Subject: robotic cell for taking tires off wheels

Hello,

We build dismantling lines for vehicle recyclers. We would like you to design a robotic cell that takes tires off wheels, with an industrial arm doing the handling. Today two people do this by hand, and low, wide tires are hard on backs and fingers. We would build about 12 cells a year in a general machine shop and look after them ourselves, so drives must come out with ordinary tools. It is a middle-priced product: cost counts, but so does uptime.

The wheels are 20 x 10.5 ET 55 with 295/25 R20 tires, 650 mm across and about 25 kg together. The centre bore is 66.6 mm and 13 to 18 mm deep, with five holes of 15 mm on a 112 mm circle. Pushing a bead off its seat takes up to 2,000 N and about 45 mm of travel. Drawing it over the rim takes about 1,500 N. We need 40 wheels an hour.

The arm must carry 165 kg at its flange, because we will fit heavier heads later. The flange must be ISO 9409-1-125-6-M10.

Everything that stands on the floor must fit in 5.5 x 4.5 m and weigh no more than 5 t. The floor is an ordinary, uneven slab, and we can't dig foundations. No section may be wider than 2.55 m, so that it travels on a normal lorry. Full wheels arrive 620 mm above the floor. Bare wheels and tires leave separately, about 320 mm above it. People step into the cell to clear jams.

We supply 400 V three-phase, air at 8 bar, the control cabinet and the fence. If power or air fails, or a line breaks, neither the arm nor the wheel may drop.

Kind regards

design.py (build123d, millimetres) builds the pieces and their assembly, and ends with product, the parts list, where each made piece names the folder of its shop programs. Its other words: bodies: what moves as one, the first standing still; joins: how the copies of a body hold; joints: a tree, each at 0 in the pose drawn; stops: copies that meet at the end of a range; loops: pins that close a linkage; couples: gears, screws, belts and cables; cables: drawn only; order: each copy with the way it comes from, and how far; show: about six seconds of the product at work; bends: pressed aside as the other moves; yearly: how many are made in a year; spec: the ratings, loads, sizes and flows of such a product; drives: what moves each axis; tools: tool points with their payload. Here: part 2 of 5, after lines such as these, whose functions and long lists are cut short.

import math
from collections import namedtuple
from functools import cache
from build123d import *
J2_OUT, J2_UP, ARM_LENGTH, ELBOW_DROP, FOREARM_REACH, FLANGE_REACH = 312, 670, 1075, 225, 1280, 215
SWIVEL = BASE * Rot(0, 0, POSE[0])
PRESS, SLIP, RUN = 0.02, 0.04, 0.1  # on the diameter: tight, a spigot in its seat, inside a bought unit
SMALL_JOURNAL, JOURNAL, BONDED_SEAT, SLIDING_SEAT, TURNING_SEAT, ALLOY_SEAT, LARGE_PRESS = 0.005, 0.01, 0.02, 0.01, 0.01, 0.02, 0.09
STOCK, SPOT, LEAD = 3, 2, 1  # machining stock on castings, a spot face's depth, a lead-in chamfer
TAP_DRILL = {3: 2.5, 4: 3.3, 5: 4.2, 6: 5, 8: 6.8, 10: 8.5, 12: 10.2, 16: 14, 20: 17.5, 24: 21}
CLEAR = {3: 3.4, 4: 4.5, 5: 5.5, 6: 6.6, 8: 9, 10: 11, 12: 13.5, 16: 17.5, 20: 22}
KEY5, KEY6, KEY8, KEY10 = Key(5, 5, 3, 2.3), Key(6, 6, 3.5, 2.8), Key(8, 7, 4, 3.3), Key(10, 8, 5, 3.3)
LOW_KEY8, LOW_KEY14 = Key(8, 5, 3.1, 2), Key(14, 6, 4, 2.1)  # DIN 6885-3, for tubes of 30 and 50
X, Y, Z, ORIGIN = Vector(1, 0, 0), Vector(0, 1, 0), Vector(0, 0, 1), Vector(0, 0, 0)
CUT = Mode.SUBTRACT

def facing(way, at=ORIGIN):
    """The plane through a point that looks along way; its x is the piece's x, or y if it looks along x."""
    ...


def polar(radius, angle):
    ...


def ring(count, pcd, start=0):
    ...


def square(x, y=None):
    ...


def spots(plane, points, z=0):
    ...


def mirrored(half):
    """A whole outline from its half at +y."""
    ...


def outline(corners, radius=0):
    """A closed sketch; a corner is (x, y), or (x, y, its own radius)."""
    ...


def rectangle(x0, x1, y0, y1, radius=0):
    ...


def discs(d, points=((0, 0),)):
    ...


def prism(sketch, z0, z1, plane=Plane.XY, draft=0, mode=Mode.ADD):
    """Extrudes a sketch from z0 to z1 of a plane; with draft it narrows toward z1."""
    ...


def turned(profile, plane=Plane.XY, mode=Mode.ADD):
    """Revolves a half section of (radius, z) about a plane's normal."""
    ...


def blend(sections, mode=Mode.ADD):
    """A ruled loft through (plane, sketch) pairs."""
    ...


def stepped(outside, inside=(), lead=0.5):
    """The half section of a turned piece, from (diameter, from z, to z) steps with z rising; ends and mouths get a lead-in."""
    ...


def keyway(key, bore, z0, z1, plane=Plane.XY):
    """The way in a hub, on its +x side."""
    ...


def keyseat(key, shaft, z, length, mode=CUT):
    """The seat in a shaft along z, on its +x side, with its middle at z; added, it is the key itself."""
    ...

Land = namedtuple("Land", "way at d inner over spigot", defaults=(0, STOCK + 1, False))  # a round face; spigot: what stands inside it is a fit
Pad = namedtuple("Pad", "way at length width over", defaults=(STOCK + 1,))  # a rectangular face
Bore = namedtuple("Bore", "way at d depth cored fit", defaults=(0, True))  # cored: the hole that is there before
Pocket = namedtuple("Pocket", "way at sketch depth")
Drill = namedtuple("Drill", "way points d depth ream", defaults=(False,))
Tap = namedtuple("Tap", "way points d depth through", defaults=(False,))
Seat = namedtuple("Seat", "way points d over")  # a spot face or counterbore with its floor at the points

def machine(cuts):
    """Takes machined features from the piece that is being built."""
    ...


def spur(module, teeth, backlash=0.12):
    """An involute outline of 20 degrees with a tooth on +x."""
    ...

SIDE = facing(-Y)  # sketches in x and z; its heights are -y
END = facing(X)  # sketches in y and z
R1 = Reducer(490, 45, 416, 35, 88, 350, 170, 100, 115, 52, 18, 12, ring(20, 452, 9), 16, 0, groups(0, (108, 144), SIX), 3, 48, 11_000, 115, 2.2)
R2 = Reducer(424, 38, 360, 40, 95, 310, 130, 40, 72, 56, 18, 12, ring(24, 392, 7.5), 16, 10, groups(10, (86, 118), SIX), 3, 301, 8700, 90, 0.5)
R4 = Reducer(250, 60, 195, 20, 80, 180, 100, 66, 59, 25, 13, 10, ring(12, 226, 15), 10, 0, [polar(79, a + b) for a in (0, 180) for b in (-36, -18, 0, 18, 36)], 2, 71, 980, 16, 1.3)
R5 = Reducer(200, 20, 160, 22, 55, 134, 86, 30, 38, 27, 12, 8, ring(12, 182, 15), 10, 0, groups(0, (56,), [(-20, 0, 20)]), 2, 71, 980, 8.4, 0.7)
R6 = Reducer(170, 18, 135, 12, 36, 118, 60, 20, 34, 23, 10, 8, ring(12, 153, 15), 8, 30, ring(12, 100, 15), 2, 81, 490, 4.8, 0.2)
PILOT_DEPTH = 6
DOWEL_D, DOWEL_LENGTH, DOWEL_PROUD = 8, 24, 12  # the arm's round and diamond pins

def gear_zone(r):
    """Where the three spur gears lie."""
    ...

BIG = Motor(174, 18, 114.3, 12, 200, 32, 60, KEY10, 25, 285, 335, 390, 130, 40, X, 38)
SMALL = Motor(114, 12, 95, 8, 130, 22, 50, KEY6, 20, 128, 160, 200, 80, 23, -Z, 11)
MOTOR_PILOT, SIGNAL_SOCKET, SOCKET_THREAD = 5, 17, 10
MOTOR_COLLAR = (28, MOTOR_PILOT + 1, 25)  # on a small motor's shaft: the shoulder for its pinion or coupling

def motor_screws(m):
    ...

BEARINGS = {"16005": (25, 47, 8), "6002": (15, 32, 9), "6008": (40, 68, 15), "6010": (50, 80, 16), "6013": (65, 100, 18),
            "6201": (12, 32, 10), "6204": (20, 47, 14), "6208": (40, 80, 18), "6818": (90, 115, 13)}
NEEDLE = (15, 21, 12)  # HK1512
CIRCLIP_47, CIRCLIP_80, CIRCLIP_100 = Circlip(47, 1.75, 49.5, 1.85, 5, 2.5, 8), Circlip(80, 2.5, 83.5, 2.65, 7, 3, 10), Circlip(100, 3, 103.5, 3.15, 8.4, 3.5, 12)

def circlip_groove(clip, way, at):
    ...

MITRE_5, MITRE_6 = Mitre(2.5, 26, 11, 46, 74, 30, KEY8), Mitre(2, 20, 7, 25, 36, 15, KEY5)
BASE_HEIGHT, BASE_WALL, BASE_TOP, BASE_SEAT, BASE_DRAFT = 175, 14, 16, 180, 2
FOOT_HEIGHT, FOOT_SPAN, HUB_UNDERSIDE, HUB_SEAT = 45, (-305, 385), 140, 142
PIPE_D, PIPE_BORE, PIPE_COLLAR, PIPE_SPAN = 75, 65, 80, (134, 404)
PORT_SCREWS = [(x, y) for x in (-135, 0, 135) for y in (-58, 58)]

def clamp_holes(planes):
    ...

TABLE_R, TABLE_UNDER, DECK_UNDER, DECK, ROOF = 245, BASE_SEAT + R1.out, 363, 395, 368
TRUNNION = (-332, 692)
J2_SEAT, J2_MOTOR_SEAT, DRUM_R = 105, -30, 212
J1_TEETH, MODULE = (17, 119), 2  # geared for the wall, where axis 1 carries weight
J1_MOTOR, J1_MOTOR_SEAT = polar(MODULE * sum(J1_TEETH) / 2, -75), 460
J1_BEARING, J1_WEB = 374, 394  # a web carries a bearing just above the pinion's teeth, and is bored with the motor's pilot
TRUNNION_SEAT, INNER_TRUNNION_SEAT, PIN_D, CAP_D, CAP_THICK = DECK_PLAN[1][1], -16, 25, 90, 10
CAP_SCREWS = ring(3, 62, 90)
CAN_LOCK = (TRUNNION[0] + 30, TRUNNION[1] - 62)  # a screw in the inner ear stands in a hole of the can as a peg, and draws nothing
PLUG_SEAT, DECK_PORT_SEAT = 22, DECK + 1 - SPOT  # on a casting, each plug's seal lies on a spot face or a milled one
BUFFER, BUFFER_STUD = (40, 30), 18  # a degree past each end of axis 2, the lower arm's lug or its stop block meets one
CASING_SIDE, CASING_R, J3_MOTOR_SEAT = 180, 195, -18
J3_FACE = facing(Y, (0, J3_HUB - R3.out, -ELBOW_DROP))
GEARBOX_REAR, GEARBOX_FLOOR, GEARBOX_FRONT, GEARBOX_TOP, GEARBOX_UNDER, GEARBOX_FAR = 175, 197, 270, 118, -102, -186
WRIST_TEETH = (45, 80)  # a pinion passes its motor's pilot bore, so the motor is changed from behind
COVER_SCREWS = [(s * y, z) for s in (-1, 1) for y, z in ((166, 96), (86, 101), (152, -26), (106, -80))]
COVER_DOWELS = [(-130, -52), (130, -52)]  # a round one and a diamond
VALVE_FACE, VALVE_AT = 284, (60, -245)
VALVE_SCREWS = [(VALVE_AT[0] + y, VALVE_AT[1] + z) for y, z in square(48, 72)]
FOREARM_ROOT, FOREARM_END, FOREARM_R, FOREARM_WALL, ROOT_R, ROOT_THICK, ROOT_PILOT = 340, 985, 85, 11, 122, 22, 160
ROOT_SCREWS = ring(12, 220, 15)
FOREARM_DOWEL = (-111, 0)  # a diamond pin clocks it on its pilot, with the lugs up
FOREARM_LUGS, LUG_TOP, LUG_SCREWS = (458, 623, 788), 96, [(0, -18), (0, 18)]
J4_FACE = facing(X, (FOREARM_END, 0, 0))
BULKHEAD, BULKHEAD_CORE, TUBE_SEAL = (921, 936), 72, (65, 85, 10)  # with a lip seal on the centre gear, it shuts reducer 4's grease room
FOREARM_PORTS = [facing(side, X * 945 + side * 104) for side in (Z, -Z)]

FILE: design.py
@cache
def forearm_body():
    a, b = FOREARM_ROOT - STOCK, FOREARM_END + STOCK
    with BuildPart() as body:
        turned([(0, a), (ROOT_R, a), (ROOT_R, FOREARM_ROOT + ROOT_THICK + 0.6), (99, FOREARM_ROOT + ROOT_THICK + 4, 3), (96, 392, 4), (FOREARM_R, 400, 8),
                (FOREARM_R, 868, 4), (92, 874, 3), (92, 896, 3), (89, 902, 4), (100, 930, 8), (102, FOREARM_END - 28, 3), (R4.d / 2, FOREARM_END - 24.5, 2), (R4.d / 2, b), (0, b)], END)
        for x in FOREARM_LUGS:
            prism(rectangle(x - 14, x + 14, -34, 34, 10), 60, LUG_TOP, draft=4)
        for port in FOREARM_PORTS:
            prism(discs(PLUG_SEAT), -10, SPOT, port, 4)
    return body.part


@cache
def forearm_room():
    r = FOREARM_R - FOREARM_WALL
    with BuildPart() as room:
        turned([(0, FOREARM_ROOT - 8), (r, FOREARM_ROOT - 8), (r, 898, 10), (84, BULKHEAD[0] - 2, 4), (BULKHEAD_CORE / 2, BULKHEAD[0]),
                (BULKHEAD_CORE / 2, BULKHEAD[1]), (TUBE_SEAL[1] / 2 + 5, BULKHEAD[1]), (88, BULKHEAD[1] + 1, 4), (R4.spigot / 2 - STOCK - 2, FOREARM_END + 8), (0, FOREARM_END + 8)], END)
    return room.part


ROOT_BACK = Land(X, (FOREARM_ROOT + ROOT_THICK - 1, 0, 0), 2 * ROOT_R + 4, 202, 6)


def forearm_cuts():
    heads = spots(END, ROOT_SCREWS, ROOT_BACK.at[0])
    return [Drill(-X, spots(END, [FOREARM_DOWEL], FOREARM_ROOT), DOWEL_D, ROOT_THICK + 1, True),
            Land(-X, (FOREARM_ROOT, 0, 0), 2 * ROOT_R + 6, 140, 8), Bore(-X, (FOREARM_ROOT, 0, 0), ROOT_PILOT, PILOT_DEPTH + 1, 2 * (FOREARM_R - FOREARM_WALL)),
            Land(X, J4_FACE.origin, R4.d + 6, 176, 8), Bore(X, J4_FACE.origin, R4.spigot, R4.sink + 2, 178), Bore(X, (BULKHEAD[1], 0, 0), *TUBE_SEAL[1:], BULKHEAD_CORE),
            Drill(X, heads, CLEAR[10], ROOT_THICK), Tap(X, spots(J4_FACE, R4.screws), R4.screw, 30, True),
            Tap(Z, [Vector(x, y, LUG_TOP) for x in FOREARM_LUGS for _, y in LUG_SCREWS], 6, 13),
            *[cut for p in FOREARM_PORTS for cut in (Seat(p.z_dir, [p.origin], PLUG_SEAT, 3), Tap(p.z_dir, [p.origin], 10, 18, True))]]


def make_forearm():
    with BuildPart() as forearm:
        add(forearm_body())
        add(forearm_room(), mode=CUT)
        machine([ROOT_BACK, *forearm_cuts()])
    return forearm.part


# ---------------------------------------------------------------- wrist housing and fork
WRIST_REAR, WRIST_FLANGE, WRIST_FLANGE_R, NECK_R, HEAD_R, HEAD_HALF = FOREARM_END + R4.out - FOREARM_REACH, 24, 118, 45, 68, 52
SLEEVE_SEAT_END, HEAD_FLOOR, CARTRIDGE_D = -132, 34, 50
J4_OUTPUT = facing(X, (WRIST_REAR, 0, 0))
J5_FACE = facing(Y, (0, -HEAD_HALF - R5.out, 0))
LEG_GAP, LEG_A, LEG_B, LEG_B_R, FORK_FRONT = 56, HEAD_HALF + R5.out - R5.flange, 112, (56, 46), 165
J6_FACE = facing(X, (FORK_FRONT, 0, 0))
SPUR_TEETH, SPUR_SPAN, SPUR_FLOOR, FORK_BEARING = 26, (90, 104), 89, 62
IDLER_X, LAYSHAFT_X = MODULE * SPUR_TEETH, 2 * MODULE * SPUR_TEETH
FORK_CIRCLIP = FORK_BEARING + BEARINGS["6010"][2]
NECK_PORT, FORK_PORT = facing(Y, (-100, NECK_R - 1, 0)), facing(-Y, (LAYSHAFT_X + 8, -LEG_A, 0))
WRIST_CLAMP, TORQUE_ARM_SCREWS = facing(-Y, (WRIST_REAR + 10.5, -WRIST_FLANGE_R, 0)), [(130, 0), (146, 0)]
J6_SHIM = 0.5  # axis 6's mitre gear bears on its bearing through it; the outer ring lies between a shoulder and a circlip
J6_BEARING = LAYSHAFT_X + MITRE_6.module * (MITRE_6.teeth / 2 + math.sqrt(2)) + J6_SHIM
J6_CIRCLIP = J6_BEARING + BEARINGS["16005"][2]
J5_COVER_PORT, SIDE_COVER_PORTS = (0, 55), [(-22, 0), (LAYSHAFT_X + 18, 0)]
SIDE_COVER_SCREWS = [*[polar(48.5, a) for a in (75, 135, 180, 225, 285)], (78, 41), (78, -41), *[(LAYSHAFT_X + x, z) for x, z in (polar(38.5, 45), polar(38.5, -45))]]


def wedge(half, grow):
    """A section across y that is widest (or narrowest) at the parting z = 0."""
    return [(half, 130), (half + grow, 0), (half, -130)]


@cache
def wrist_body():
    rear, front = WRIST_REAR - STOCK, WRIST_REAR + WRIST_FLANGE
    with BuildPart() as body:
        prism(discs(2 * HEAD_R), -HEAD_HALF - 6, HEAD_HALF + 6, facing(Y))
        prism(outline([*wedge(HEAD_HALF + 1, 2.5), *wedge(-HEAD_HALF - 1, -2.5)[::-1]]), -100, 100, END, mode=Mode.INTERSECT)
        turned([(0, rear - PILOT_DEPTH), (R4.pilot / 2 + STOCK, rear - PILOT_DEPTH), (R4.pilot / 2 + STOCK + 1, rear), (WRIST_FLANGE_R, rear), (WRIST_FLANGE_R, front - 1.4), (58, front + 6, 8),
                (50, -135, 30), (NECK_R, -110, 30), (NECK_R, -30), (0, -30)], END)
    return body.part


@cache
def wrist_room():
    with BuildPart() as room:
        prism(discs(74), WRIST_REAR - 12, 0, END)
        prism(discs(R5.pilot - 2 * STOCK), -HEAD_HALF - 6, HEAD_FLOOR - STOCK, facing(Y))
    return room.part


WRIST_BACK = Land(X, (WRIST_REAR + WRIST_FLANGE - 3, 0, 0), 2 * WRIST_FLANGE_R + 4, 140, 9)


def wrist_cuts():
    rear = J4_OUTPUT.origin - X * PILOT_DEPTH
    heads = spots(J4_OUTPUT, R4.hub_screws, WRIST_FLANGE - 3)
    return [Land(-X, rear, R4.pilot + 12, 60), Land(-X, J4_OUTPUT.origin, 2 * WRIST_FLANGE_R + 6, R4.pilot - SLIP, PILOT_DEPTH + STOCK + 3, True),
            Bore(-X, rear, BEARINGS["6208"][1] + BONDED_SEAT, SLEEVE_SEAT_END - rear.X, 74),
            Land(-Y, (0, -HEAD_HALF, 0), 2 * HEAD_R + 4, 70), Bore(-Y, (0, -HEAD_HALF, 0), R5.pilot, HEAD_HALF + HEAD_FLOOR, R5.pilot - 2 * STOCK),
            Land(Y, (0, HEAD_HALF, 0), 2 * HEAD_R + 4), Bore(Y, (0, HEAD_HALF, 0), CARTRIDGE_D, HEAD_HALF - HEAD_FLOOR + 1),
            Drill(X, heads, CLEAR[R4.hub_screw], WRIST_FLANGE), Tap(-Y, spots(J5_FACE, R5.hub_screws, R5.out), R5.hub_screw, 22),
            Seat(Y, [NECK_PORT.origin], 20, 3), Tap(Y, [NECK_PORT.origin], 10, 9, True), *clamp_holes([WRIST_CLAMP])]


def make_wrist_housing():
    with BuildPart() as housing:
        add(wrist_body())
        add(wrist_room(), mode=CUT)
        machine([WRIST_BACK, *wrist_cuts()])
    return housing.part


def stadium(r0, r1, length):
    """The hull of two circles on the x axis."""
    angle = 90 - math.degrees(math.asin((r0 - r1) / length))
    a, b = polar(r0, angle), polar(r1, angle)
    with BuildSketch() as hull:
        with BuildLine():
            ThreePointArc(a, (-r0, 0), (a[0], -a[1]))
            Line((a[0], -a[1]), (length + b[0], -b[1]))
            ThreePointArc((length + b[0], -b[1]), (length + r1, 0), (length + b[0], b[1]))
            Line((length + b[0], b[1]), a)
        make_face()
    return hull.sketch


@cache
def fork_body():
    with BuildPart() as body:
        prism(stadium(R5.d / 2, 52, LAYSHAFT_X), LEG_GAP - 4, LEG_A + 8, SIDE)
        prism(stadium(*LEG_B_R, LAYSHAFT_X), 4 - LEG_GAP, -LEG_B - 8, SIDE)
        faces = [*wedge(LEG_B + 2, 2.5), *wedge(-LEG_A - 2, -2.5)[::-1]]
        prism(outline(faces), -150, 200, END, mode=Mode.INTERSECT)
        prism(outline([*wedge(LEG_GAP + 2.5, -2.5), *wedge(-LEG_GAP - 2.5, 2.5)[::-1]]), -150, 200, END, mode=CUT)
        turned([(0, 70), (24, 72), (50, 94), (74, 118, 20), (R6.d / 2, 140, 20), (R6.d / 2, FORK_FRONT + STOCK), (0, FORK_FRONT + STOCK)], END)
        blend([(facing(Y, (0, y, 0)), discs(d, [(LAYSHAFT_X + 4, 0)])) for y, d in ((-LEG_GAP - 5, 68), (LEG_GAP + 5, 70))])  # the bridge between the legs
    return body.part


J6_FLOOR = FORK_FRONT + gear_zone(R6)[0] - 1.5


@cache
def fork_room():
    with BuildPart() as room:
        prism(discs(R5.spigot - 2 * STOCK), LEG_GAP - 0.5, LEG_A + 8, SIDE)
        prism(discs(66), LEG_GAP - 0.5, LEG_B + 8, facing(Y))
        prism(stadium(28, 28, LAYSHAFT_X), SPUR_FLOOR + STOCK, LEG_B + 8, facing(Y))
        turned([(0, -66), (22, -66, 10), (22, LEG_B), (0, LEG_B)], facing(Y, (LAYSHAFT_X, 0, 0)))
        turned([(0, LAYSHAFT_X), (20, LAYSHAFT_X), (20, J6_FLOOR + STOCK), (57, J6_FLOOR + STOCK), (57, FORK_FRONT + 8), (0, FORK_FRONT + 8)], END)
    return room.part


def fork_cuts():
    side, seat, gears = LEG_B, BEARINGS["6010"], J6_FLOOR
    return [Drill(-Y, spots(J5_FACE, [(x, y) for x, y in R5.screws if x < 0], R5.flange), TAP_DRILL[R5.screw], LEG_A - LEG_GAP + 1),  # these go right through, for the fixture
            Land(X, J6_FACE.origin, R6.d + 6, 108, 6), Bore(X, J6_FACE.origin, R6.spigot, R6.sink + 1, 114),
            Bore(X, (FORK_FRONT - R6.sink - 1, 0, 0), 120, FORK_FRONT - R6.sink - 1 - gears, 0, False), Bore(X, (gears, 0, 0), CIRCLIP_47.bore - ALLOY_SEAT, gears - J6_BEARING),
            circlip_groove(CIRCLIP_47, X, (J6_CIRCLIP, 0, 0)), Bore(X, (J6_BEARING, 0, 0), 43.5, 18, 0, False),
            Pad(-Y, (28, -LEG_A, 0), 264, 208, 6), Bore(-Y, (0, -LEG_A, 0), R5.spigot, LEG_A - LEG_GAP + 1, R5.spigot - 2 * STOCK),
            Pad(Y, (47, side, 0), 214, 120, 6), Pocket(Y, (0, side, 0), stadium(31, 31, LAYSHAFT_X), side - SPUR_FLOOR),
            Bore(Y, (0, side, 0), seat[1] - ALLOY_SEAT, side - FORK_BEARING), circlip_groove(CIRCLIP_80, Y, (0, FORK_CIRCLIP, 0)),
            Bore(Y, (0, FORK_BEARING, 0), seat[1] - 8, FORK_BEARING - LEG_GAP + 1, 0, False),
            Bore(Y, (LAYSHAFT_X, SPUR_FLOOR, 0), CARTRIDGE_D + 7, SPUR_FLOOR - HEAD_HALF, 0, False), Bore(Y, (LAYSHAFT_X, HEAD_HALF, 0), CARTRIDGE_D - 2 * PRESS, HEAD_HALF - 13),
            Drill(Y, [Vector(IDLER_X, SPUR_FLOOR, 0)], 12, 22, True), Tap(X, spots(J6_FACE, R6.screws), R6.screw, 14),
            Tap(-Y, spots(J5_FACE, R5.screws, R5.flange), R5.screw, 18), Tap(Y, spots(SIDE, SIDE_COVER_SCREWS, -side), 5, 12), Tap(-Y, [FORK_PORT.origin], 10, 23, True),
            Tap(-Y, spots(SIDE, TORQUE_ARM_SCREWS, LEG_A), 6, 12)]


def make_wrist_fork():
    with BuildPart() as fork:
        add(fork_body())
        add(fork_room(), mode=CUT)
        machine(fork_cuts())
    return fork.part


# ---------------------------------------------------------------- balancer can; its origin is on the trunnions
CAN_Y, CAN_R, CAN_WALL, CAN_SPAN, CAN_FLOOR, CAN_FLANGE, LID_THICK = 165, 140, 10, (-142, 292), -120, 25, 32
CAN_BOSS, TRUNNION_DEPTH = (-153, 154), 34
CAN_HOLE = 38  # the core hangs in it, and it drains the can
LID_HALF, LID_FLAT = 152, 82
LID_PLAN = mirrored([(LID_HALF, LID_FLAT), (LID_FLAT, LID_HALF), (-LID_FLAT, LID_HALF), (-LID_HALF, LID_FLAT)])
LID_SCREWS = [polar(154, a + b) for a in (0, 90, 180, 270) for b in (-30, 30)]
CAN = SWIVEL * Pos(TRUNNION[0], CAN_Y, TRUNNION[1])


@cache
def can_body():
    low, high = CAN_SPAN
    flange = [(LID_HALF, LID_FLAT), (LID_FLAT, LID_HALF), (0, LID_HALF + 2, 0), (-LID_FLAT, LID_HALF), (-LID_HALF, LID_FLAT)]
    with BuildPart() as body:
        prism(outline(mirrored(flange), 20), high - CAN_FLANGE - 4, high + 8)
        prism(outline([(-160, high + 2), (0, high + 5), (160, high + 2), (160, high - CAN_FLANGE + 1), (0, high - CAN_FLANGE - 2), (-160, high - CAN_FLANGE + 1)]), -200, 200, SIDE, mode=Mode.INTERSECT)
        turned([(0, low - 3), (CAN_R, low - 3, 25), (CAN_R, high - 10), (0, high - 10)])
        turned([(0, 100), (40, 100), (34, CAN_R + 2), (22, CAN_BOSS[1] + 2), (0, CAN_BOSS[1] + 3)], facing(Y))
        turned([(0, 80), (92, 80), (88, 4 - CAN_BOSS[0], 4), (0, 4 - CAN_BOSS[0])], facing(-Y))
        prism(outline([(-200, low + 1), (0, low - 2.9), (200, low + 1), (200, 400), (-200, 400)]), -200, 200, SIDE, mode=Mode.INTERSECT)  # draft on the floor
        prism(outline([(-200, CAN_BOSS[0]), (0, CAN_BOSS[0] - 3.9), (200, CAN_BOSS[0]), (200, 200), (-200, 200)]), -200, 400, mode=Mode.INTERSECT)  # and on the inner boss
    return body.part


@cache
def can_room():
    r = CAN_R - CAN_WALL
    with BuildPart() as room:
        turned([(0, CAN_SPAN[0] - 4), (CAN_HOLE / 2, CAN_SPAN[0] - 4), (CAN_HOLE / 2, CAN_FLOOR), (r, CAN_FLOOR, 12), (r, CAN_SPAN[1] + 6), (0, CAN_SPAN[1] + 6)])
        for way in (Y, -Y):
            turned([(0, 100), (28, 101), (40, r + 5), (0, r + 5)], facing(way), CUT)
    return room.part


CAN_FACES = [Land(Z, (0, 0, CAN_SPAN[1]), 352, 250, 6), Land(-Z, (0, 0, CAN_SPAN[1] - CAN_FLANGE + 2), 352, 288, 5)]


def can_cuts():
    outer, inner = [Vector(0, CAN_BOSS[1], 0)], [Vector(0, CAN_BOSS[0], 0)]
    heads = spots(Plane.XY, LID_SCREWS, CAN_SPAN[1] - CAN_FLANGE + 2)
    lock = [Vector(CAN_LOCK[0] - TRUNNION[0], CAN_BOSS[0], CAN_LOCK[1] - TRUNNION[1])]
    return [Seat(Y, outer, 50, 4), Drill(Y, outer, PIN_D, TRUNNION_DEPTH, True), Land(-Y, inner[0], 184), Drill(-Y, inner, PIN_D, TRUNNION_DEPTH, True),
            Drill(-Y, lock, 12.5, 20), Drill(-Z, heads, CLEAR[10], CAN_FLANGE)]


def make_balancer_can():
    with BuildPart() as can:
        add(can_body())
        add(can_room(), mode=CUT)
        machine(CAN_FACES + can_cuts())
    return can.part


# ---------------------------------------------------------------- axes 1 to 3, inside
J1_WHEEL_SPAN, J1_WHEEL_SCREWS, J1_PINION_SPAN, J1_SOCKET = (330, 355), ring(6, 108), (328, J1_MOTOR_SEAT - 28), J1_MOTOR_SEAT - BIG.reach
PIPE = stepped([(PIPE_COLLAR, PIPE_SPAN[0], HUB_UNDERSIDE), (PIPE_D + LARGE_PRESS, HUB_UNDERSIDE, BASE_SEAT + 8), (PIPE_D, BASE_SEAT + 8, PIPE_SPAN[1])], [(PIPE_BORE, *PIPE_SPAN)], 1)


def blank_d(teeth):
    return MODULE * (teeth + 2)


J1_WHEEL = stepped([(blank_d(J1_TEETH[1]), *J1_WHEEL_SPAN)], [(BEARINGS["6818"][0] + SLIP, *J1_WHEEL_SPAN)])
J1_PINION_TEETH, J1_PINION_SEAT = (J1_PINION_SPAN[0], J1_WHEEL_SPAN[1] + 2), J1_PINION_SPAN[0] + 8
J1_PINION_NECK = (28, J1_PINION_TEETH[1], J1_BEARING)  # the hob runs out here
J1_JOURNAL = (40 + JOURNAL, J1_BEARING, J1_BEARING + BEARINGS["6208"][2])
J1_PINION = stepped([(blank_d(J1_TEETH[0]), J1_PINION_SPAN[0], J1_BEARING), J1_JOURNAL, (48, J1_JOURNAL[2], J1_PINION_SPAN[1])],
                    [(15, J1_PINION_SPAN[0], J1_PINION_SEAT), (CLEAR[8], J1_PINION_SEAT, J1_SOCKET), (BIG.shaft + SLIP, J1_SOCKET, J1_PINION_SPAN[1])])


def cut_teeth(teeth, z0, z1):
    prism(discs(blank_d(teeth) + 2).face() - spur(MODULE, teeth), z0, z1, mode=CUT)


def make_cable_pipe():
    with BuildPart() as pipe:
        turned(PIPE)
    return pipe.part


def make_pipe_grommet(d):
    """It is stretched over an end of the pipe, which lies on z = 0."""
    out, bore, seat = d / 2 + 3.5, PIPE_BORE / 2, 0.485 * d
    with BuildPart() as grommet:
        turned([(seat, -5.5), (out, -5.5), (out, 6, 3), (bore, 6, 5), (bore, 0), (seat, 0)])
    return grommet.part


def j1_wheel_cuts():
    return [Drill(Z, spots(Plane.XY, J1_WHEEL_SCREWS, J1_WHEEL_SPAN[1]), CLEAR[6], 26)]


def make_j1_wheel():
    with BuildPart() as wheel:
        turned(J1_WHEEL)
        cut_teeth(J1_TEETH[1], *J1_WHEEL_SPAN)
        machine(j1_wheel_cuts())
    return wheel.part


def make_j1_pinion():
    with BuildPart() as pinion:
        turned(J1_PINION)
        turned(stepped([(60, *J1_PINION_NECK[1:])], [J1_PINION_NECK], 0), mode=CUT)
        cut_teeth(J1_TEETH[0], *J1_PINION_TEETH)
        keyway(BIG.key, BIG.shaft, J1_SOCKET + 2, J1_PINION_SPAN[1])
    return pinion.part


def make_j1_centre_gear():
    """The hollow input of reducer 1, in the swivel's coordinates; its bearing is pressed on flush with its end."""
    gears = TABLE_UNDER - gear_zone(R1)[1]
    hub, _, width = BEARINGS["6818"]
    with BuildPart() as gear:
        turned(stepped([(R1.bore - RUN, gears - 22, gears - 1), (2 * (R1.crank - R1.gear) - 1, gears - 1, J1_WHEEL_SPAN[0]), (hub + JOURNAL, J1_WHEEL_SPAN[0], ROOF + width)], [(PIPE_D + 5, gears - 22, ROOF + width)]))
        prism(discs(6, J1_WHEEL_SCREWS), J1_WHEEL_SPAN[0], J1_WHEEL_SPAN[0] - 14, mode=CUT)
    return gear.part


def shaft_end(r):
    """Where the motor's shaft ends under reducer 2 or 3."""
    return BIG.reach + (J2_MOTOR_SEAT - J2_SEAT if r is R2 else J3_MOTOR_SEAT - J3_FACE.origin.Y)


def make_input_gear(r):
    end, top = shaft_end(r), shaft_end(r) + 30
    with BuildPart() as gear:
        turned(stepped([(50, end - 45, end + 7), (2 * (r.crank - r.gear) - 1, end + 7, top)], [(BIG.shaft + SLIP, end - 45, end), (CLEAR[8], end, top)]))
        keyway(BIG.key, BIG.shaft, end - 45, end)
    return gear.part


# ---------------------------------------------------------------- balancer
# A balancer's pull suits an arm on the floor, and on a wall would add to axis 2's load: so the can is empty, with no spring and no rod to the arm's pin.
PIN_PLAY, ARM_PIN_LENGTH, ARM_PIN_HEAD = 0.5, 87, 347  # the trunnions' ends keep the can between the ears
OUTER_PIN = TRUNNION_SEAT - CAN_Y - CAN_BOSS[1] + TRUNNION_DEPTH - PIN_PLAY
INNER_PIN = CAN_Y + CAN_BOSS[0] - INNER_TRUNNION_SEAT + TRUNNION_DEPTH - PIN_PLAY


def pin_profile(length, fit):
    """A pin with its black cap on z = 0."""
    return stepped([(PIN_D + fit, -length, 0), (CAP_D, 0, CAP_THICK)], lead=1)


def cap_cuts():
    heads = spots(Plane.XY, CAP_SCREWS, CAP_THICK - 6)
    return [Seat(Z, heads, 11, 6), Drill(Z, heads, CLEAR[6], 5)]


def make_trunnion_pin(length):
    with BuildPart() as pin:
        turned(pin_profile(length, -SLIP))
        machine(cap_cuts())
    return pin.part


def make_arm_pin():
    with BuildPart() as pin:
        turned(pin_profile(ARM_PIN_LENGTH, 2 * PRESS))
    return pin.part


def lid_cuts():
    top = CAN_SPAN[1] + LID_THICK
    return [Bore(Z, (0, 0, top), 108, 20), Tap(-Z, spots(Plane.XY, LID_SCREWS, CAN_SPAN[1]), 10, 24)]


def make_balancer_lid():
    with BuildPart() as lid:
        prism(outline(LID_PLAN, 20), CAN_SPAN[1], CAN_SPAN[1] + LID_THICK)
        machine(lid_cuts())
    return lid.part


def make_buffer():
    with BuildPart() as buffer:
        turned([(0, -BUFFER_STUD), (5, -BUFFER_STUD), (5, 0), (BUFFER[0] / 2, 0), (BUFFER[0] / 2, BUFFER[1], 4), (0, BUFFER[1])])
    return buffer.part


# ---------------------------------------------------------------- elbow gearbox and drive shafts, all along the forearm
COVER_THICK, SPACER, COVER_PORTS = 25, 35, [(-146, 42), (146, 42)]
COVER_PLAN = [(178, 113), (-184, 111), (-184, -22), (-118, -100), (118, -100), (178, -22)]
WHEEL_5, J5_WHEEL_END, WHEEL_4, HUB_4, PINION_LENGTH = (200, 218), 262, (226, 244), (279, 315), 44
SHAFT_D, MIDDLE_D, OUTER_D, TUBE_SEAT, END_LEAD = 15, 30, 50, 35, (0.45, 2)  # the tubes' ends are ground to fit their sockets, and all three have a lead-in
SLEEVE_SPAN, SLEEVE_SOCKET, CENTRE_SOCKET = (-225, -38), -195, -40
SHAFT_SPAN, MIDDLE_SPAN, OUTER_SPAN = (191, FOREARM_REACH - 18), (232.5, FOREARM_REACH + SLEEVE_SOCKET - 0.5), (HUB_4[0] + 3.5, FOREARM_END + CENTRE_SOCKET - 0.5)
SMALL_KEY, TUBE_KEY = 12, 25  # their lengths
DriveTube = namedtuple("DriveTube", "d wall span key")
MIDDLE_TUBE, OUTER_TUBE = DriveTube(MIDDLE_D, 5, MIDDLE_SPAN, LOW_KEY8), DriveTube(OUTER_D, 6, OUTER_SPAN, LOW_KEY14)
STEADY_AT, STEADY_RING = 640, stepped([(MIDDLE_D - 2 * MIDDLE_TUBE.wall - 0.3, 0, 20)], [(SHAFT_D + 2 * SLIP, 0, 20)])  # keeps the inner shaft from whirling at 3500 rpm
COUPLING_SPAN, COUPLING_STEP = (GEARBOX_REAR - SPACER + MOTOR_COLLAR[2], 215), GEARBOX_REAR - SPACER + SMALL.reach + 0.5
COUPLING = stepped([(34, *COUPLING_SPAN)], [(SMALL.shaft + SLIP, COUPLING_SPAN[0], COUPLING_STEP), (SHAFT_D + SLIP, COUPLING_STEP, COUPLING_SPAN[1])], 1)
PINION_TEETH = (0, WHEEL_5[1] - WHEEL_5[0])
WRIST_PINION = stepped([(blank_d(WRIST_TEETH[0]), *PINION_TEETH), (40, PINION_TEETH[1], PINION_LENGTH)], [(SMALL.shaft + SLIP, 0, PINION_LENGTH)])
J5_WHEEL = stepped([(blank_d(WRIST_TEETH[1]), *WHEEL_5), (48, WHEEL_5[1], WHEEL_4[0]), (40 + JOURNAL, WHEEL_4[0], J5_WHEEL_END)],
                   [(38, WHEEL_5[0], 217), (22, 217, MIDDLE_SPAN[0] - 0.5), (MIDDLE_D, MIDDLE_SPAN[0] - 0.5, J5_WHEEL_END)])
J4_WHEEL = stepped([(blank_d(WRIST_TEETH[1]), *WHEEL_4), (74, WHEEL_4[1], HUB_4[0]), (65 + JOURNAL, *HUB_4)],
                   [(68 - TURNING_SEAT, WHEEL_4[0], 241), (60, 241, 243), (44, 243, OUTER_SPAN[0] - 0.5), (OUTER_D, OUTER_SPAN[0] - 0.5, HUB_4[1])])


def cover_plan():
    with BuildSketch() as plan:
        add(outline(COVER_PLAN, 10))
        Circle(ROOT_R)
        fillet([v for v in plan.vertices() if abs(math.hypot(v.X, v.Y) - ROOT_R) < 0.01 and abs(v.X) < 100 and abs(v.Y) > 90], 12)
    return plan.sketch


def cover_cuts():
    front = GEARBOX_FRONT + COVER_THICK
    return [Bore(-X, (GEARBOX_FRONT, 0, 0), BEARINGS["6013"][1] - ALLOY_SEAT, HUB_4[1] - GEARBOX_FRONT), circlip_groove(CIRCLIP_100, -X, (HUB_4[0], 0, 0)),
            Bore(X, (FOREARM_ROOT + PILOT_DEPTH, 0, 0), 88, FOREARM_ROOT + PILOT_DEPTH - HUB_4[1] + 1, 0, False),
            Drill(X, spots(END, COVER_SCREWS, front), CLEAR[10], COVER_THICK + 1), Drill(-X, spots(END, COVER_DOWELS, GEARBOX_FRONT), DOWEL_D, COVER_THICK + 1, True),
            Tap(X, spots(END, ROOT_SCREWS, FOREARM_ROOT), 10, 22), Drill(X, spots(END, [FOREARM_DOWEL], FOREARM_ROOT), DOWEL_D, 13, True), Tap(X, spots(END, COVER_PORTS, front), 10, COVER_THICK + 1, True)]


def make_gearbox_cover():
    with BuildPart() as cover:
        prism(cover_plan(), GEARBOX_FRONT, GEARBOX_FRONT + COVER_THICK, END)
        prism(discs(2 * ROOT_R), GEARBOX_FRONT + COVER_THICK, FOREARM_ROOT, END)
        prism(discs(ROOT_PILOT - SLIP), FOREARM_ROOT, FOREARM_ROOT + PILOT_DEPTH, END)
        machine(cover_cuts())
    return cover.part


def spacer_cuts():
    return [Bore(-Z, ORIGIN, SMALL.pilot, MOTOR_PILOT + 1), Bore(Z, (0, 0, SPACER + MOTOR_PILOT), 44, SPACER, 0, False), Drill(Z, spots(Plane.XY, motor_screws(SMALL), SPACER), CLEAR[8], SPACER + 1)]


def spacer_plan():
    return outline(square(SMALL.side / 2), 8)


def make_motor_spacer():
    with BuildPart() as spacer:
        prism(spacer_plan(), 0, SPACER)
        prism(discs(SMALL.pilot - SLIP), SPACER, SPACER + MOTOR_PILOT)
        machine(spacer_cuts())
    return spacer.part


def make_wrist_pinion():
    with BuildPart() as pinion:
        turned(WRIST_PINION)
        cut_teeth(WRIST_TEETH[0], *PINION_TEETH)
        keyway(KEY6, SMALL.shaft, 0, PINION_LENGTH)
    return pinion.part


def make_j5_wheel():
    with BuildPart() as wheel:
        turned(J5_WHEEL)
        cut_teeth(WRIST_TEETH[1], *WHEEL_5)
        keyway(MIDDLE_TUBE.key, MIDDLE_D, MIDDLE_SPAN[0] + 2, J5_WHEEL_END)
    return wheel.part


def make_j4_wheel():
    with BuildPart() as wheel:
        turned(J4_WHEEL)
        cut_teeth(WRIST_TEETH[1], *WHEEL_4)
        keyway(OUTER_TUBE.key, OUTER_D, OUTER_SPAN[0] + 2, HUB_4[1])
    return wheel.part


def make_coupling():
    with BuildPart() as coupling:
        turned(COUPLING)
        keyway(KEY6, SMALL.shaft, COUPLING_SPAN[0], COUPLING_STEP - 2)
        keyway(KEY5, SHAFT_D, COUPLING_STEP, COUPLING_SPAN[1])
    return coupling.part


def key_places(span, key):
    inset = 8.5 if key == KEY5 else 15
    return span[0] + inset, span[1] - inset


def shaft_ends(d, span, length):
    """The half outline of each end of a shaft: a lead-in, and a seat of that length."""
    (low, high), r, (drop, lead) = span, d / 2, END_LEAD
    return [(r - drop, low), (r, low + lead), (r, low + length)], [(r, high - length), (r, high - lead), (r - drop, high)]


def make_drive_tube(t):
    rear, front = shaft_ends(t.d - SLIP, t.span, TUBE_SEAT)
    with BuildPart() as tube:
        turned([(t.d / 2 - t.wall, t.span[0]), *rear, (t.d / 2, rear[-1][1]), (t.d / 2, front[0][1]), *front, (t.d / 2 - t.wall, t.span[1])])
        for z in key_places(t.span, t.key):
            keyseat(t.key, t.d, z, TUBE_KEY)
    return tube.part


def make_inner_shaft():
    rear, front = shaft_ends(SHAFT_D, SHAFT_SPAN, TUBE_SEAT)
    with BuildPart() as shaft:
        turned([(0, SHAFT_SPAN[0]), *rear[:2], *front[1:], (0, SHAFT_SPAN[1])])
        for z in key_places(SHAFT_SPAN, KEY5):
            keyseat(KEY5, SHAFT_D, z, SMALL_KEY)
    return shaft.part

def make_j4_centre_gear():
    low, high = gear_zone(R4)
    with BuildPart() as gear:
        turned(stepped([(TUBE_SEAL[0], CENTRE_SOCKET - 30, low), (2 * (R4.crank - R4.gear) - 1, low, high + RUN), (R4.bore + 8, high + RUN, -R4.sink - RUN), (R4.bore - RUN, -R4.sink - RUN, 15)],
                       [(OUTER_D, CENTRE_SOCKET - 30, CENTRE_SOCKET), (OUTER_D - 10, CENTRE_SOCKET, 15)], 1))
        keyway(OUTER_TUBE.key, OUTER_D, CENTRE_SOCKET - 30, CENTRE_SOCKET)
    return gear.part


# ---------------------------------------------------------------- wrist, inside
REAR_BEARING, FRONT_BEARING, SLEEVE_KEY = WRIST_REAR - PILOT_DEPTH, SLEEVE_SEAT_END - BEARINGS["6208"][2], (-62, 20)  # the key's middle and length
NEEDLES = (SLEEVE_SOCKET, SLEEVE_SPAN[1] - NEEDLE[2])
SLEEVE_JOURNALS = [(40 + JOURNAL, SLEEVE_SPAN[0], REAR_BEARING + 18), (40 + JOURNAL, FRONT_BEARING, SLEEVE_SEAT_END)]
SLEEVE = stepped([SLEEVE_JOURNALS[0], (48, REAR_BEARING + 18, FRONT_BEARING), SLEEVE_JOURNALS[1], (36, SLEEVE_SEAT_END, -MITRE_5.back), (MITRE_5.bore, -MITRE_5.back, SLEEVE_SPAN[1])],
                 [(MIDDLE_D, SLEEVE_SPAN[0], SLEEVE_SOCKET), (NEEDLE[1] - 2 * PRESS, NEEDLES[0], NEEDLES[0] + NEEDLE[2]), (17, NEEDLES[0] + NEEDLE[2], NEEDLES[1]), (NEEDLE[1] - 2 * PRESS, NEEDLES[1], SLEEVE_SPAN[1])])
SHIM, CARTRIDGE_SPAN = 2, (MITRE_6.back + 2, SPUR_SPAN[0] - 2)
CROSS_BEARINGS = (CARTRIDGE_SPAN[0], CARTRIDGE_SPAN[1] - 9)
CARTRIDGE_SEATS = [(CARTRIDGE_D + 0.03, CARTRIDGE_SPAN[0], HEAD_HALF), (CARTRIDGE_D + JOURNAL, FORK_BEARING, CARTRIDGE_SPAN[1])]
CROSS_COLLAR = (19, CROSS_BEARINGS[0] + 9, CROSS_BEARINGS[1])  # between the inner rings; the cartridge's land between the outer ones is a little shorter
CROSS_SEATS = [(32 + BONDED_SEAT, CARTRIDGE_SPAN[0], CROSS_COLLAR[1]), (32 + BONDED_SEAT, CROSS_COLLAR[2] - RUN, CARTRIDGE_SPAN[1])]
CARTRIDGE = stepped([CARTRIDGE_SEATS[0], (56, HEAD_HALF, FORK_BEARING), CARTRIDGE_SEATS[1]], [CROSS_SEATS[0], (27, CROSS_SEATS[0][2], CROSS_SEATS[1][1]), CROSS_SEATS[1]])
CROSS_SPAN = (18, SPUR_SPAN[1] + 1)
CROSS_JOURNALS = [(SHAFT_D + SMALL_JOURNAL, CROSS_SPAN[0], CROSS_COLLAR[1]), (SHAFT_D + SMALL_JOURNAL, CROSS_COLLAR[2], CROSS_SPAN[1])]
CROSS_SHAFT = stepped([CROSS_JOURNALS[0], CROSS_COLLAR, CROSS_JOURNALS[1]])
IDLER_BEARING = SPUR_SPAN[0] + 2
SPUR_BORE = (SHAFT_D + 0.03, SPUR_SPAN[0], CROSS_SPAN[1] + 0.5)  # it slides onto its key, and a screw draws it and the inner ring against the collar
SPUR_GEAR = stepped([(blank_d(SPUR_TEETH), *SPUR_SPAN), (24, SPUR_SPAN[1], SPUR_BORE[2])], [SPUR_BORE])
END_WASHER = (20, 1.5)
IDLER = stepped([(blank_d(SPUR_TEETH), *SPUR_SPAN)], [(32 - TURNING_SEAT, SPUR_SPAN[0], IDLER_BEARING + 10), (27, IDLER_BEARING + 10, SPUR_SPAN[1])])
IDLER_STUD = stepped([(12 + 2 * PRESS, SPUR_FLOOR - 20, SPUR_FLOOR), (16, SPUR_FLOOR, IDLER_BEARING), (12 + SMALL_JOURNAL, IDLER_BEARING, IDLER_BEARING + 10)])
J5_COVER_FLANGE, J5_COVER_DEPTH, SIDE_COVER = 14, 47, 6  # both covers, like the gearbox's and the motor spacer, are bedded on flange sealant
J5_COVER = [(0, -J5_COVER_DEPTH), (78, -J5_COVER_DEPTH), (84, 6 - J5_COVER_DEPTH), (84, -J5_COVER_FLANGE), (R5.d / 2 - 1, -J5_COVER_FLANGE), (R5.d / 2, 1 - J5_COVER_FLANGE), (R5.d / 2, 0),
            (R5.spigot / 2 + 0.5, 0), (R5.spigot / 2, -0.5), (R5.spigot / 2, -R5.sink - 2), (72, -R5.sink - 2), (72, -40), (0, -40)]
FLANGE_D, FLANGE_THICK, FLANGE_PILOT, FLANGE_SCREWS, FLANGE_DOWEL = 160, FLANGE_REACH - FORK_FRONT - R6.out, 80, ring(6, 125), polar(62.5, 90)  # ISO 9409-1-125-6-M10
FLANGE_RECESS, FLANGE_DOWEL_D = 6, 10
TOOL_FLANGE = stepped([(R6.pilot - SLIP, -FLANGE_THICK - PILOT_DEPTH, -FLANGE_THICK), (FLANGE_D, -FLANGE_THICK, 0)], [(0, -FLANGE_THICK - PILOT_DEPTH, -FLANGE_RECESS), (FLANGE_PILOT, -FLANGE_RECESS, 0)], 1)


def make_turned(profile):
    with BuildPart() as piece:
        turned(profile)
    return piece.part


def make_j5_sleeve():
    with BuildPart() as sleeve:
        turned(SLEEVE)
        keyway(MIDDLE_TUBE.key, MIDDLE_D, SLEEVE_SPAN[0], SLEEVE_SOCKET - 2)
        keyseat(MITRE_5.key, MITRE_5.bore, *SLEEVE_KEY)
    return sleeve.part


def cross_shaft_cuts():
    return [Tap(Z, [Z * CROSS_SPAN[1]], 5, 12)]


def make_cross_shaft():
    with BuildPart() as shaft:
        turned(CROSS_SHAFT)
        machine(cross_shaft_cuts())
        for z in key_places(CROSS_SPAN, KEY5):
            keyseat(KEY5, SHAFT_D, z, SMALL_KEY)
    return shaft.part


def make_spur_gear():
    with BuildPart() as gear:
        turned(SPUR_GEAR)
        cut_teeth(SPUR_TEETH, *SPUR_SPAN)
        keyway(KEY5, SHAFT_D, *SPUR_BORE[1:])
    return gear.part


def make_idler():
    with BuildPart() as gear:
        turned(IDLER)
        cut_teeth(SPUR_TEETH, *SPUR_SPAN)
    return gear.part


def make_j5_input():
    """It runs through reducer 5, from its spur gears to the mitre gear; z is the mitre gear's."""
    face, (low, high) = -J5_FACE.origin.Y, gear_zone(R5)
    with BuildPart() as shaft:
        turned(stepped([(MITRE_5.bore, 28, MITRE_5.back), (38, MITRE_5.back, face - 30 - RUN), (R5.bore - RUN, face - 30 - RUN, face + R5.sink + RUN),
                        (36, face + R5.sink + RUN, face - high - RUN), (2 * (R5.crank - R5.gear) - 1, face - high - RUN, face - low)], lead=0.3))
        keyseat(MITRE_5.key, MITRE_5.bore, 52, 36, Mode.ADD)
    return shaft.part


def make_j6_input():
    face, (low, high) = FORK_FRONT - LAYSHAFT_X, gear_zone(R6)
    with BuildPart() as shaft:
        turned(stepped([(MITRE_6.bore, 18, MITRE_6.back), (2 * (R6.crank - R6.gear) - 1, MITRE_6.back, face + high), (R6.bore - RUN, face + high, face + 20)], lead=0.3))
        keyseat(KEY5, MITRE_6.bore, 27, SMALL_KEY, Mode.ADD)
    return shaft.part


def j5_cover_cuts():
    return [Drill(-Z, spots(Plane.XY, R5.screws, -J5_COVER_FLANGE), CLEAR[R5.screw], J5_COVER_FLANGE + 1), Tap(-Z, [Vector(*J5_COVER_PORT, -J5_COVER_DEPTH)], 10, 8, True)]


def make_j5_cover():
    with BuildPart() as cover:
        turned(J5_COVER)
        machine(j5_cover_cuts())
    return cover.part


def side_cover_plan():
    with BuildSketch() as plan:
        add(stadium(*LEG_B_R, LAYSHAFT_X))
        add(discs(CLEAR[5] + 0.5, SIDE_COVER_SCREWS), mode=CUT)
    return plan.sketch


def side_cover_cuts():
    return [Tap(-Z, spots(Plane.XY, SIDE_COVER_PORTS), 10, SIDE_COVER + 1, True)]


def make_plate(sketch, thick, cuts=()):
    """A piece that is cut from sheet or plate."""
    with BuildPart() as sheet:
        prism(sketch, 0, thick)
        machine(cuts)
    return sheet.part


def flange_cuts():
    heads = spots(Plane.XY, R6.hub_screws, -8.5)
    return [Seat(Z, heads, 14, 8.5), Drill(Z, heads, CLEAR[R6.hub_screw], FLANGE_THICK), Tap(Z, spots(Plane.XY, FLANGE_SCREWS), 10, FLANGE_THICK + 1, True),
            Drill(Z, spots(Plane.XY, [FLANGE_DOWEL]), FLANGE_DOWEL_D, FLANGE_THICK + 1, True), Tap(Z, [Z * -FLANGE_RECESS], 10, FLANGE_THICK + 1, True)]  # the last is reducer 6's grease outlet


def make_tool_flange():
    with BuildPart() as flange:
        turned(TOOL_FLANGE)
        machine(flange_cuts())
    return flange.part


# ---------------------------------------------------------------- connector plate, cells and air
PLATE_THICK, CELL_LID, INLET_X, BOARD_X, CELL_X = 5, 3, -6, 22, 86
Socket = namedtuple("Socket", "x length flange screws")
SOCKETS = [Socket(-105, 81, 113, square(16, 51.5)), Socket(-40, 59, 93, square(16, 41.5))]  # heavy-duty sizes 16B for power and 10B for signals: neither takes the other's plug
SOCKET_WIDE, SOCKET_FLANGE_WIDE = 34, 43.4
BOARD, BOARD_SCREWS, STANDOFF = (36, 64), square(13, 27), 8
BOARD_THICK, BOARD_HOLE, LUG_PALM = 1.6, 3.2, 1.7
BOARD_TERMINALS, TERMINAL_PITCH = [(0, -17), (0, 17)], 5.08  # from the cells, to the encoders
TRAY, TRAY_SCREWS, TRAY_FLANGE, CELL = (64, 57), square(27, 36), 2, (14.5, 50.5)
CELLS = [CELL_X + 14.8 * (k - 1.5) for k in range(4)]


def shifted(points, x, y=0):
    return [(a + x, b + y) for a, b in points]


def connector_plan():
    with BuildSketch() as plan:
        RectangleRounded(300, 140, 8)
        for s in SOCKETS:
            with Locations((s.x, 0)):
                RectangleRounded(SOCKET_WIDE + 1, s.length + 1, 2, mode=CUT)
        with Locations((CELL_X, 0)):
            RectangleRounded(TRAY[0] + 1, TRAY[1] + 1, 1, mode=CUT)
        add([discs(CLEAR[6], PORT_SCREWS), discs(10.5, [(INLET_X, 0)])], mode=CUT)
    return plan.sketch


SOCKET_HOLES = [p for s in SOCKETS for p in shifted(s.screws, s.x)]


def connector_cuts():
    return [Tap(Z, spots(Plane.XY, SOCKET_HOLES + shifted(TRAY_SCREWS, CELL_X), PLATE_THICK), 4, PLATE_THICK + 1, True),
            Drill(Z, spots(Plane.XY, shifted(BOARD_SCREWS, BOARD_X), PLATE_THICK), CLEAR[3], PLATE_THICK + 1)]


def make_socket(s):
    half = s.length / 2 - 3.5
    with BuildPart() as socket:
        prism(outline(square(SOCKET_FLANGE_WIDE / 2, s.flange / 2), 4), 0, 4)
        prism(outline(square(SOCKET_WIDE / 2, s.length / 2), 3), -22, 18)
        prism(outline([*square(14, half)[:3], (10, -half), (14, 4 - half)]), 18, 7, mode=CUT)  # the cut corner keys the plug
        prism(discs(CLEAR[4], s.screws), 0, 4, mode=CUT)
    return socket.part


def tray_plan():
    with BuildSketch() as plan:
        RectangleRounded(TRAY[0] + 4, 84, 4)
        add(discs(CLEAR[4], TRAY_SCREWS), mode=CUT)
    return plan.sketch


def make_cell_tray():
    with BuildPart() as tray:
        prism(tray_plan(), 0, TRAY_FLANGE)
        prism(outline(square(TRAY[0] / 2, TRAY[1] / 2), 1), 0, -15)
        prism(outline(square(29.6, CELL[1] / 2)), TRAY_FLANGE, TRAY_FLANGE - CELL[0] - 0.1, mode=CUT)
    return tray.part


def make_cell():
    with BuildPart() as cell:
        turned([(0, 0), (CELL[0] / 2, 0), (CELL[0] / 2, CELL[1] - 1), (2.7, CELL[1] - 1), (2.7, CELL[1]), (0, CELL[1])])
    return cell.part


def board_plan():
    with BuildSketch() as plan:
        Rectangle(*BOARD)
        add(discs(BOARD_HOLE, BOARD_SCREWS), mode=CUT)
    return plan.sketch


def make_standoff():
    with BuildPart() as post:
        prism(outline(ring(6, 6.35)), 0, 2 * STANDOFF)
        prism(discs(3), 0, 2 * STANDOFF, mode=CUT)
    return post.part


def make_plug():
    """A grease plug M10 with a bonded seal."""
    with BuildPart() as plug:
        turned([(0, -7), (5, -7), (5, 0), (7.5, 0), (7.5, 3), (0, 3)])
        prism(outline(ring(6, 5.8)), 3, -2, mode=CUT)
    return plug.part


def make_earth_lug():
    with BuildPart() as lug:
        prism(holed(stadium(5, 2.4, 9), 6.4, [(0, 0)]), 0, LUG_PALM)
        turned(stepped([(5.5, 9, 18)], [(0, 9, 12), (3.8, 12, 18)], 0), facing(X, (0, 0, 2.8)))
    return lug.part


def make_thin_nut():
    with BuildPart() as nut:
        prism(outline(ring(6, 16 / math.cos(math.pi / 6))), 0, 5)
        prism(discs(10), 0, 5, mode=CUT)
    return nut.part


def make_air_inlet():
    with BuildPart() as inlet:
        prism(outline(ring(6, 16)), 0, 16)
        prism(discs(10), 0, -16)
        prism(discs(6), -16, 16, mode=CUT)
    return inlet.part


CLAMP_RISE, CLAMP_BORE, BASE_CLAMP_BORE = 76, 50, 64  # the bundle is thinner once the cables of motors 1 and 2 have left it
HOSE_D, HOSE_RISE, HOSE_Y, HOSE_CLAMP = 6, 5, (-8, 0, 8), 10  # two hoses, and a cable of that size for the clamp's sensors
WRIST_RISE, WRIST_BORE, LEAD_D = 30, 13, 2.8  # the two clamps that grip all three on the wrist; a sensor's lead
VALVE_PORTS = [(-24, y) for y in (-22, 0, 22)]  # supply and two outlets


def make_harness_clamp(bore, rise=CLAMP_RISE):
    """A lined ring on a stud M10; the harness runs along x."""
    with BuildPart() as clamp:
        turned(stepped([(10, -10, 0), (16, 0, rise - bore / 2 - 2)]))
        turned(stepped([(bore + 8, -10, 10)], [(bore, -10, 10)], 1), facing(X, (0, 0, rise)))
    return clamp.part


def make_hose_clamp():
    with BuildPart() as clamp:
        prism(holed(outline(square(9, 27), 4), CLEAR[6], LUG_SCREWS), 0, HOSE_CLAMP)
        prism(discs(HOSE_D, [(y, HOSE_RISE) for y in HOSE_Y]), -9, 9, END, mode=CUT)
    return clamp.part


def make_valve():
    with BuildPart() as valve:
        prism(outline(square(58, 82), 8), 0, 8)
        prism(outline(square(38, 45), 4), 8, 38)
        prism(outline(square(16, 76), 3), 8, 34)  # the two coils
        prism(discs(14, VALVE_PORTS), 38, 46)
        prism(discs(HOSE_D, VALVE_PORTS), 46, 30, mode=CUT)
        prism(discs(CLEAR[6], shifted(VALVE_SCREWS, -VALVE_AT[0], -VALVE_AT[1])), 0, 8, mode=CUT)
    return valve.part


# ---------------------------------------------------------------- rotary union on the flange
# It takes air and signals across axis 6. Both faces of its rotor are ISO 9409-1-125-6-M10, and an arm on the fork keeps its stator from turning.
UNION, UNION_BORE, UNION_NECK, UNION_D, UNION_BLOCK = 47, 60, (150, 5, 31), 190, (128, 18)
UNION_INLETS, UNION_OUTLET = [(-118, y) for y in (9, -9, 0)], 39
UNION_OUTLETS = [(HOSE_D, -90), (HOSE_D, -100), (LEAD_D, 90), (LEAD_D, -80)]  # size and angle: the two hoses, the stroke sensor, the wheel sensor
TORQUE_ARM, TORQUE_ARM_CLAMP = (122, 240, 10, 10), 163  # along the fork: from, to, half its width, thickness


def union_outlet(angle):
    return facing(Vector(*polar(1, angle)), (*polar(FLANGE_D / 2, angle), UNION_OUTLET))


def make_union_rotor():
    _, low, high = UNION_NECK
    with BuildPart() as rotor:
        turned(stepped([(FLANGE_PILOT - SLIP, -5, 0), (FLANGE_D, 0, low), UNION_NECK, (FLANGE_D, high, UNION)], [(UNION_BORE, -5, UNION - FLANGE_RECESS), (FLANGE_PILOT, UNION - FLANGE_RECESS, UNION)], 1))
        prism(discs(CLEAR[10], FLANGE_SCREWS), 0, UNION, mode=CUT)
        prism(discs(FLANGE_DOWEL_D, [FLANGE_DOWEL]), 0, 13, mode=CUT)
        prism(discs(FLANGE_DOWEL_D, [FLANGE_DOWEL]), UNION, UNION - 13, mode=CUT)
        for d, angle in UNION_OUTLETS:
            prism(discs(d), 0, -10, union_outlet(angle), mode=CUT)
    return rotor.part


def make_union_stator():
    (neck, low, high), (reach, half), (_, end, wide, thick) = UNION_NECK, UNION_BLOCK, TORQUE_ARM
    with BuildPart() as stator:
        prism(discs(UNION_D), low + RUN, high - RUN)
        prism(rectangle(-reach, 0, -half, half, 3), low + RUN, high - RUN)
        prism(discs(neck + RUN), low, high, mode=CUT)
        prism(rectangle(-LEG_A - thick - 0.5, 0.5 - LEG_A, -wide - 0.2, wide + 0.2), low, end - FLANGE_REACH + 1, mode=CUT)
        prism(discs(HOSE_D, UNION_INLETS), low, low + 16, mode=CUT)
    return stator.part


def torque_arm_plan():
    start, end, half, _ = TORQUE_ARM
    return rectangle(start, end, -half, half, 3)


def torque_arm_cuts():
    thick = TORQUE_ARM[3]
    return [Drill(Z, spots(Plane.XY, TORQUE_ARM_SCREWS, thick), CLEAR[6], thick + 1), Tap(Z, [Vector(TORQUE_ARM_CLAMP, 0, thick)], 10, thick + 1, True)]


# ---------------------------------------------------------------- wheel clamp, along the flange's z from the union's face
ADAPTER, ADAPTER_BOSS, FRAME_HALF, FRAME_SCREWS = 16, 8, 55, ring(4, 97)  # a square boss in the frame's window takes axis 6's torque
FRAME_THICK, END_THICK = 15, 12
POST, POST_WALL, POST_HALF, POST_LENGTH, FRAME_CORNER = 25, 5, 45.5, 265, 3.5
CYLINDER_SPAN, CYLINDER_CAP, CYLINDER_END, CYLINDER_SCREWS, MOUNT_THICK = (39, 168), 37.75, 18, square(28.25), 6  # bore 63, with the holes of ISO 21287
CYLINDER_STROKE, PISTON, PISTON_PITCH = 28, 13, 52  # two pistons in tandem
CYLINDER_PORTS, G18, G18_PITCH, FITTING_HIGH = (CYLINDER_SPAN[0] + 8, CYLINDER_SPAN[1] - 8), 9.73, 0.907, 19  # G1/8
END_PLATE, END_D, PAD_THICK, PAD_SCREWS, PAD_SCREW_SEAT = ADAPTER + POST_LENGTH, 136, 6, ring(12, 125), 3
WHEEL_SEAT = END_PLATE + END_THICK + PAD_THICK  # the clamp, mounted on the union, holds the wheel this far out from the union's face
WHEEL_BORE, WHEEL_HUB, BORE_CHAMFER, BOLT_CIRCLE, BOLT_HOLE = 66.6, 15, 1, 112, 15  # the centre of a wheel 5 x 112
# The wheel lies on a steel pad and its pilot, which is changed for another bore. Two pins in its bolt holes turn it, with 4.4 kN each at axis 6's 490 N m
PAD_PILOT, PAD_BORE, DRIVE_PIN, WHEEL_TURN = (WHEEL_BORE - 0.2, 4), 58, (12, 32), 18
BOLT_HOLES = ring(5, BOLT_CIRCLE, 36)
DRIVE_PINS = ring(5, BOLT_CIRCLE, 36 + WHEEL_TURN)[2::2]
ROD_D, ROD_HEAD, ROD_FLATS, STROKE = 14, 26, 12, 19  # open, the pistons stand at their front ends, and the nose is 60 across and 85 long
ROD_START = CYLINDER_SPAN[1] + 8 + CYLINDER_STROKE - STROKE
PIVOT_R, PIVOT_Z, LONG_LINK, SHORT_LINK = 15.5, WHEEL_SEAT, 48, 28
LINK_WIDE, LINK_R, TONGUE, LINK_PLAY, LINK_PIN = 14, 4.5, 5, 0.2, 4
# A long link's grip is a rib in one piece with it, crowned to lie along the bore's edge. It rises through a hollow to a crest, which hooks behind the hub
GRIP_WIDE, GRIP_CROWN, GRIP_SPAN, GRIP_HEIGHTS, GRIP_RAMP, HOLLOW_AT, HOLLOW_R = 12, 38, (14, 43), (8, 11.3, 7), 55, 19.5, 6
CROWN_AXIS = GRIP_CROWN - GRIP_HEIGHTS[0]
HUB_BAR, HUB_BOSS, HUB_SCREWS, BUSH = (42, 12, 12), 19, [(-34, 0), (34, 0)], (ROD_D, 16, 20)
NOSE_WASHER = (20, 1.5)


def spread(radius, depth):
    """How far a long link swings out until its hollow meets an edge of the wheel's bore."""
    edge, centre = (radius - PIVOT_R, WHEEL_SEAT + depth - PIVOT_Z), (GRIP_HEIGHTS[0] + HOLLOW_R, HOLLOW_AT)
    a, b = math.hypot(*edge), math.hypot(*centre)
    return math.degrees(math.atan2(*edge) - math.atan2(*centre) + math.acos((a**2 + b**2 - HOLLOW_R**2) / (2 * a * b)))


# The links grip at 30 degrees, with 9 of stroke left. The cylinder's 4660 N then draw the wheel onto the pad with 15.7 kN before friction; with 26 kN if its hub
# is 13 long and 11.5 kN if it is 18, whatever the chamfer. It takes 10.4 kN to keep the wheel flat on the pad under a roller.
SPREAD = min(spread(WHEEL_BORE / 2, WHEEL_HUB - BORE_CHAMFER), spread(WHEEL_BORE / 2 + BORE_CHAMFER, WHEEL_HUB))
KNEE = Vector(PIVOT_R + polar(LONG_LINK, SPREAD)[1], 0, PIVOT_Z + polar(LONG_LINK, SPREAD)[0])
NOSE_Z = KNEE.Z + math.sqrt(SHORT_LINK**2 - (KNEE.X - PIVOT_R) ** 2)
PISTON_TOP = CYLINDER_SPAN[1] - CYLINDER_END - STROKE
STROKE_SENSOR = (100, 146)  # it reads the front piston's place: open, shut on a wheel of any of these hubs, or overrun and empty
SENSOR, SENSOR_SCREWS = (12, 26, 20), [(0, -9), (0, 9)]  # it looks between the links, and the arm scans a waiting wheel with it to find the bore and the bolt holes
SENSOR_AT = Rot(0, 0, -45) * Pos(22, 0)
QUARTERS = [Rot(0, 0, a) for a in (0, 90, 180, 270)]
LONG = Plane((PIVOT_R, 0, PIVOT_Z), x_dir=KNEE - Vector(PIVOT_R, 0, PIVOT_Z), z_dir=-Y).location  # x along the link, z along its pins
SHORT = Plane(KNEE, x_dir=Vector(PIVOT_R, 0, NOSE_Z) - KNEE, z_dir=-Y).location
ADAPTER_PLATE = stepped([(FLANGE_PILOT - SLIP, -5, 0), (FLANGE_D, 0, ADAPTER), (118, ADAPTER, ADAPTER + ADAPTER_BOSS)], [(60, -5, ADAPTER + ADAPTER_BOSS)], 1)
CLAMP_PAD = stepped([(END_D, -PAD_THICK, 0), (PAD_PILOT[0], 0, PAD_PILOT[1])], [(PAD_BORE, -PAD_THICK, PAD_PILOT[1])], 1)


def frame_window():
    """What fits between the posts."""
    return outline(square(POST_HALF - POST_WALL - 0.1), 3)


def adapter_cuts():
    heads = spots(Plane.XY, FLANGE_SCREWS, ADAPTER - 10.5)
    return [Seat(Z, heads, 17.5, 10.5), Drill(Z, heads, CLEAR[10], 7), Drill(Z, spots(Plane.XY, [FLANGE_DOWEL], ADAPTER), FLANGE_DOWEL_D, ADAPTER + 1, True), Tap(Z, spots(Plane.XY, FRAME_SCREWS, ADAPTER), 6, ADAPTER + 1, True)]


def make_clamp_adapter():
    with BuildPart() as adapter:
        turned(ADAPTER_PLATE)
        prism(discs(FLANGE_D).face() - frame_window().face(), ADAPTER, ADAPTER + ADAPTER_BOSS, mode=CUT)
        machine(adapter_cuts())
    return adapter.part
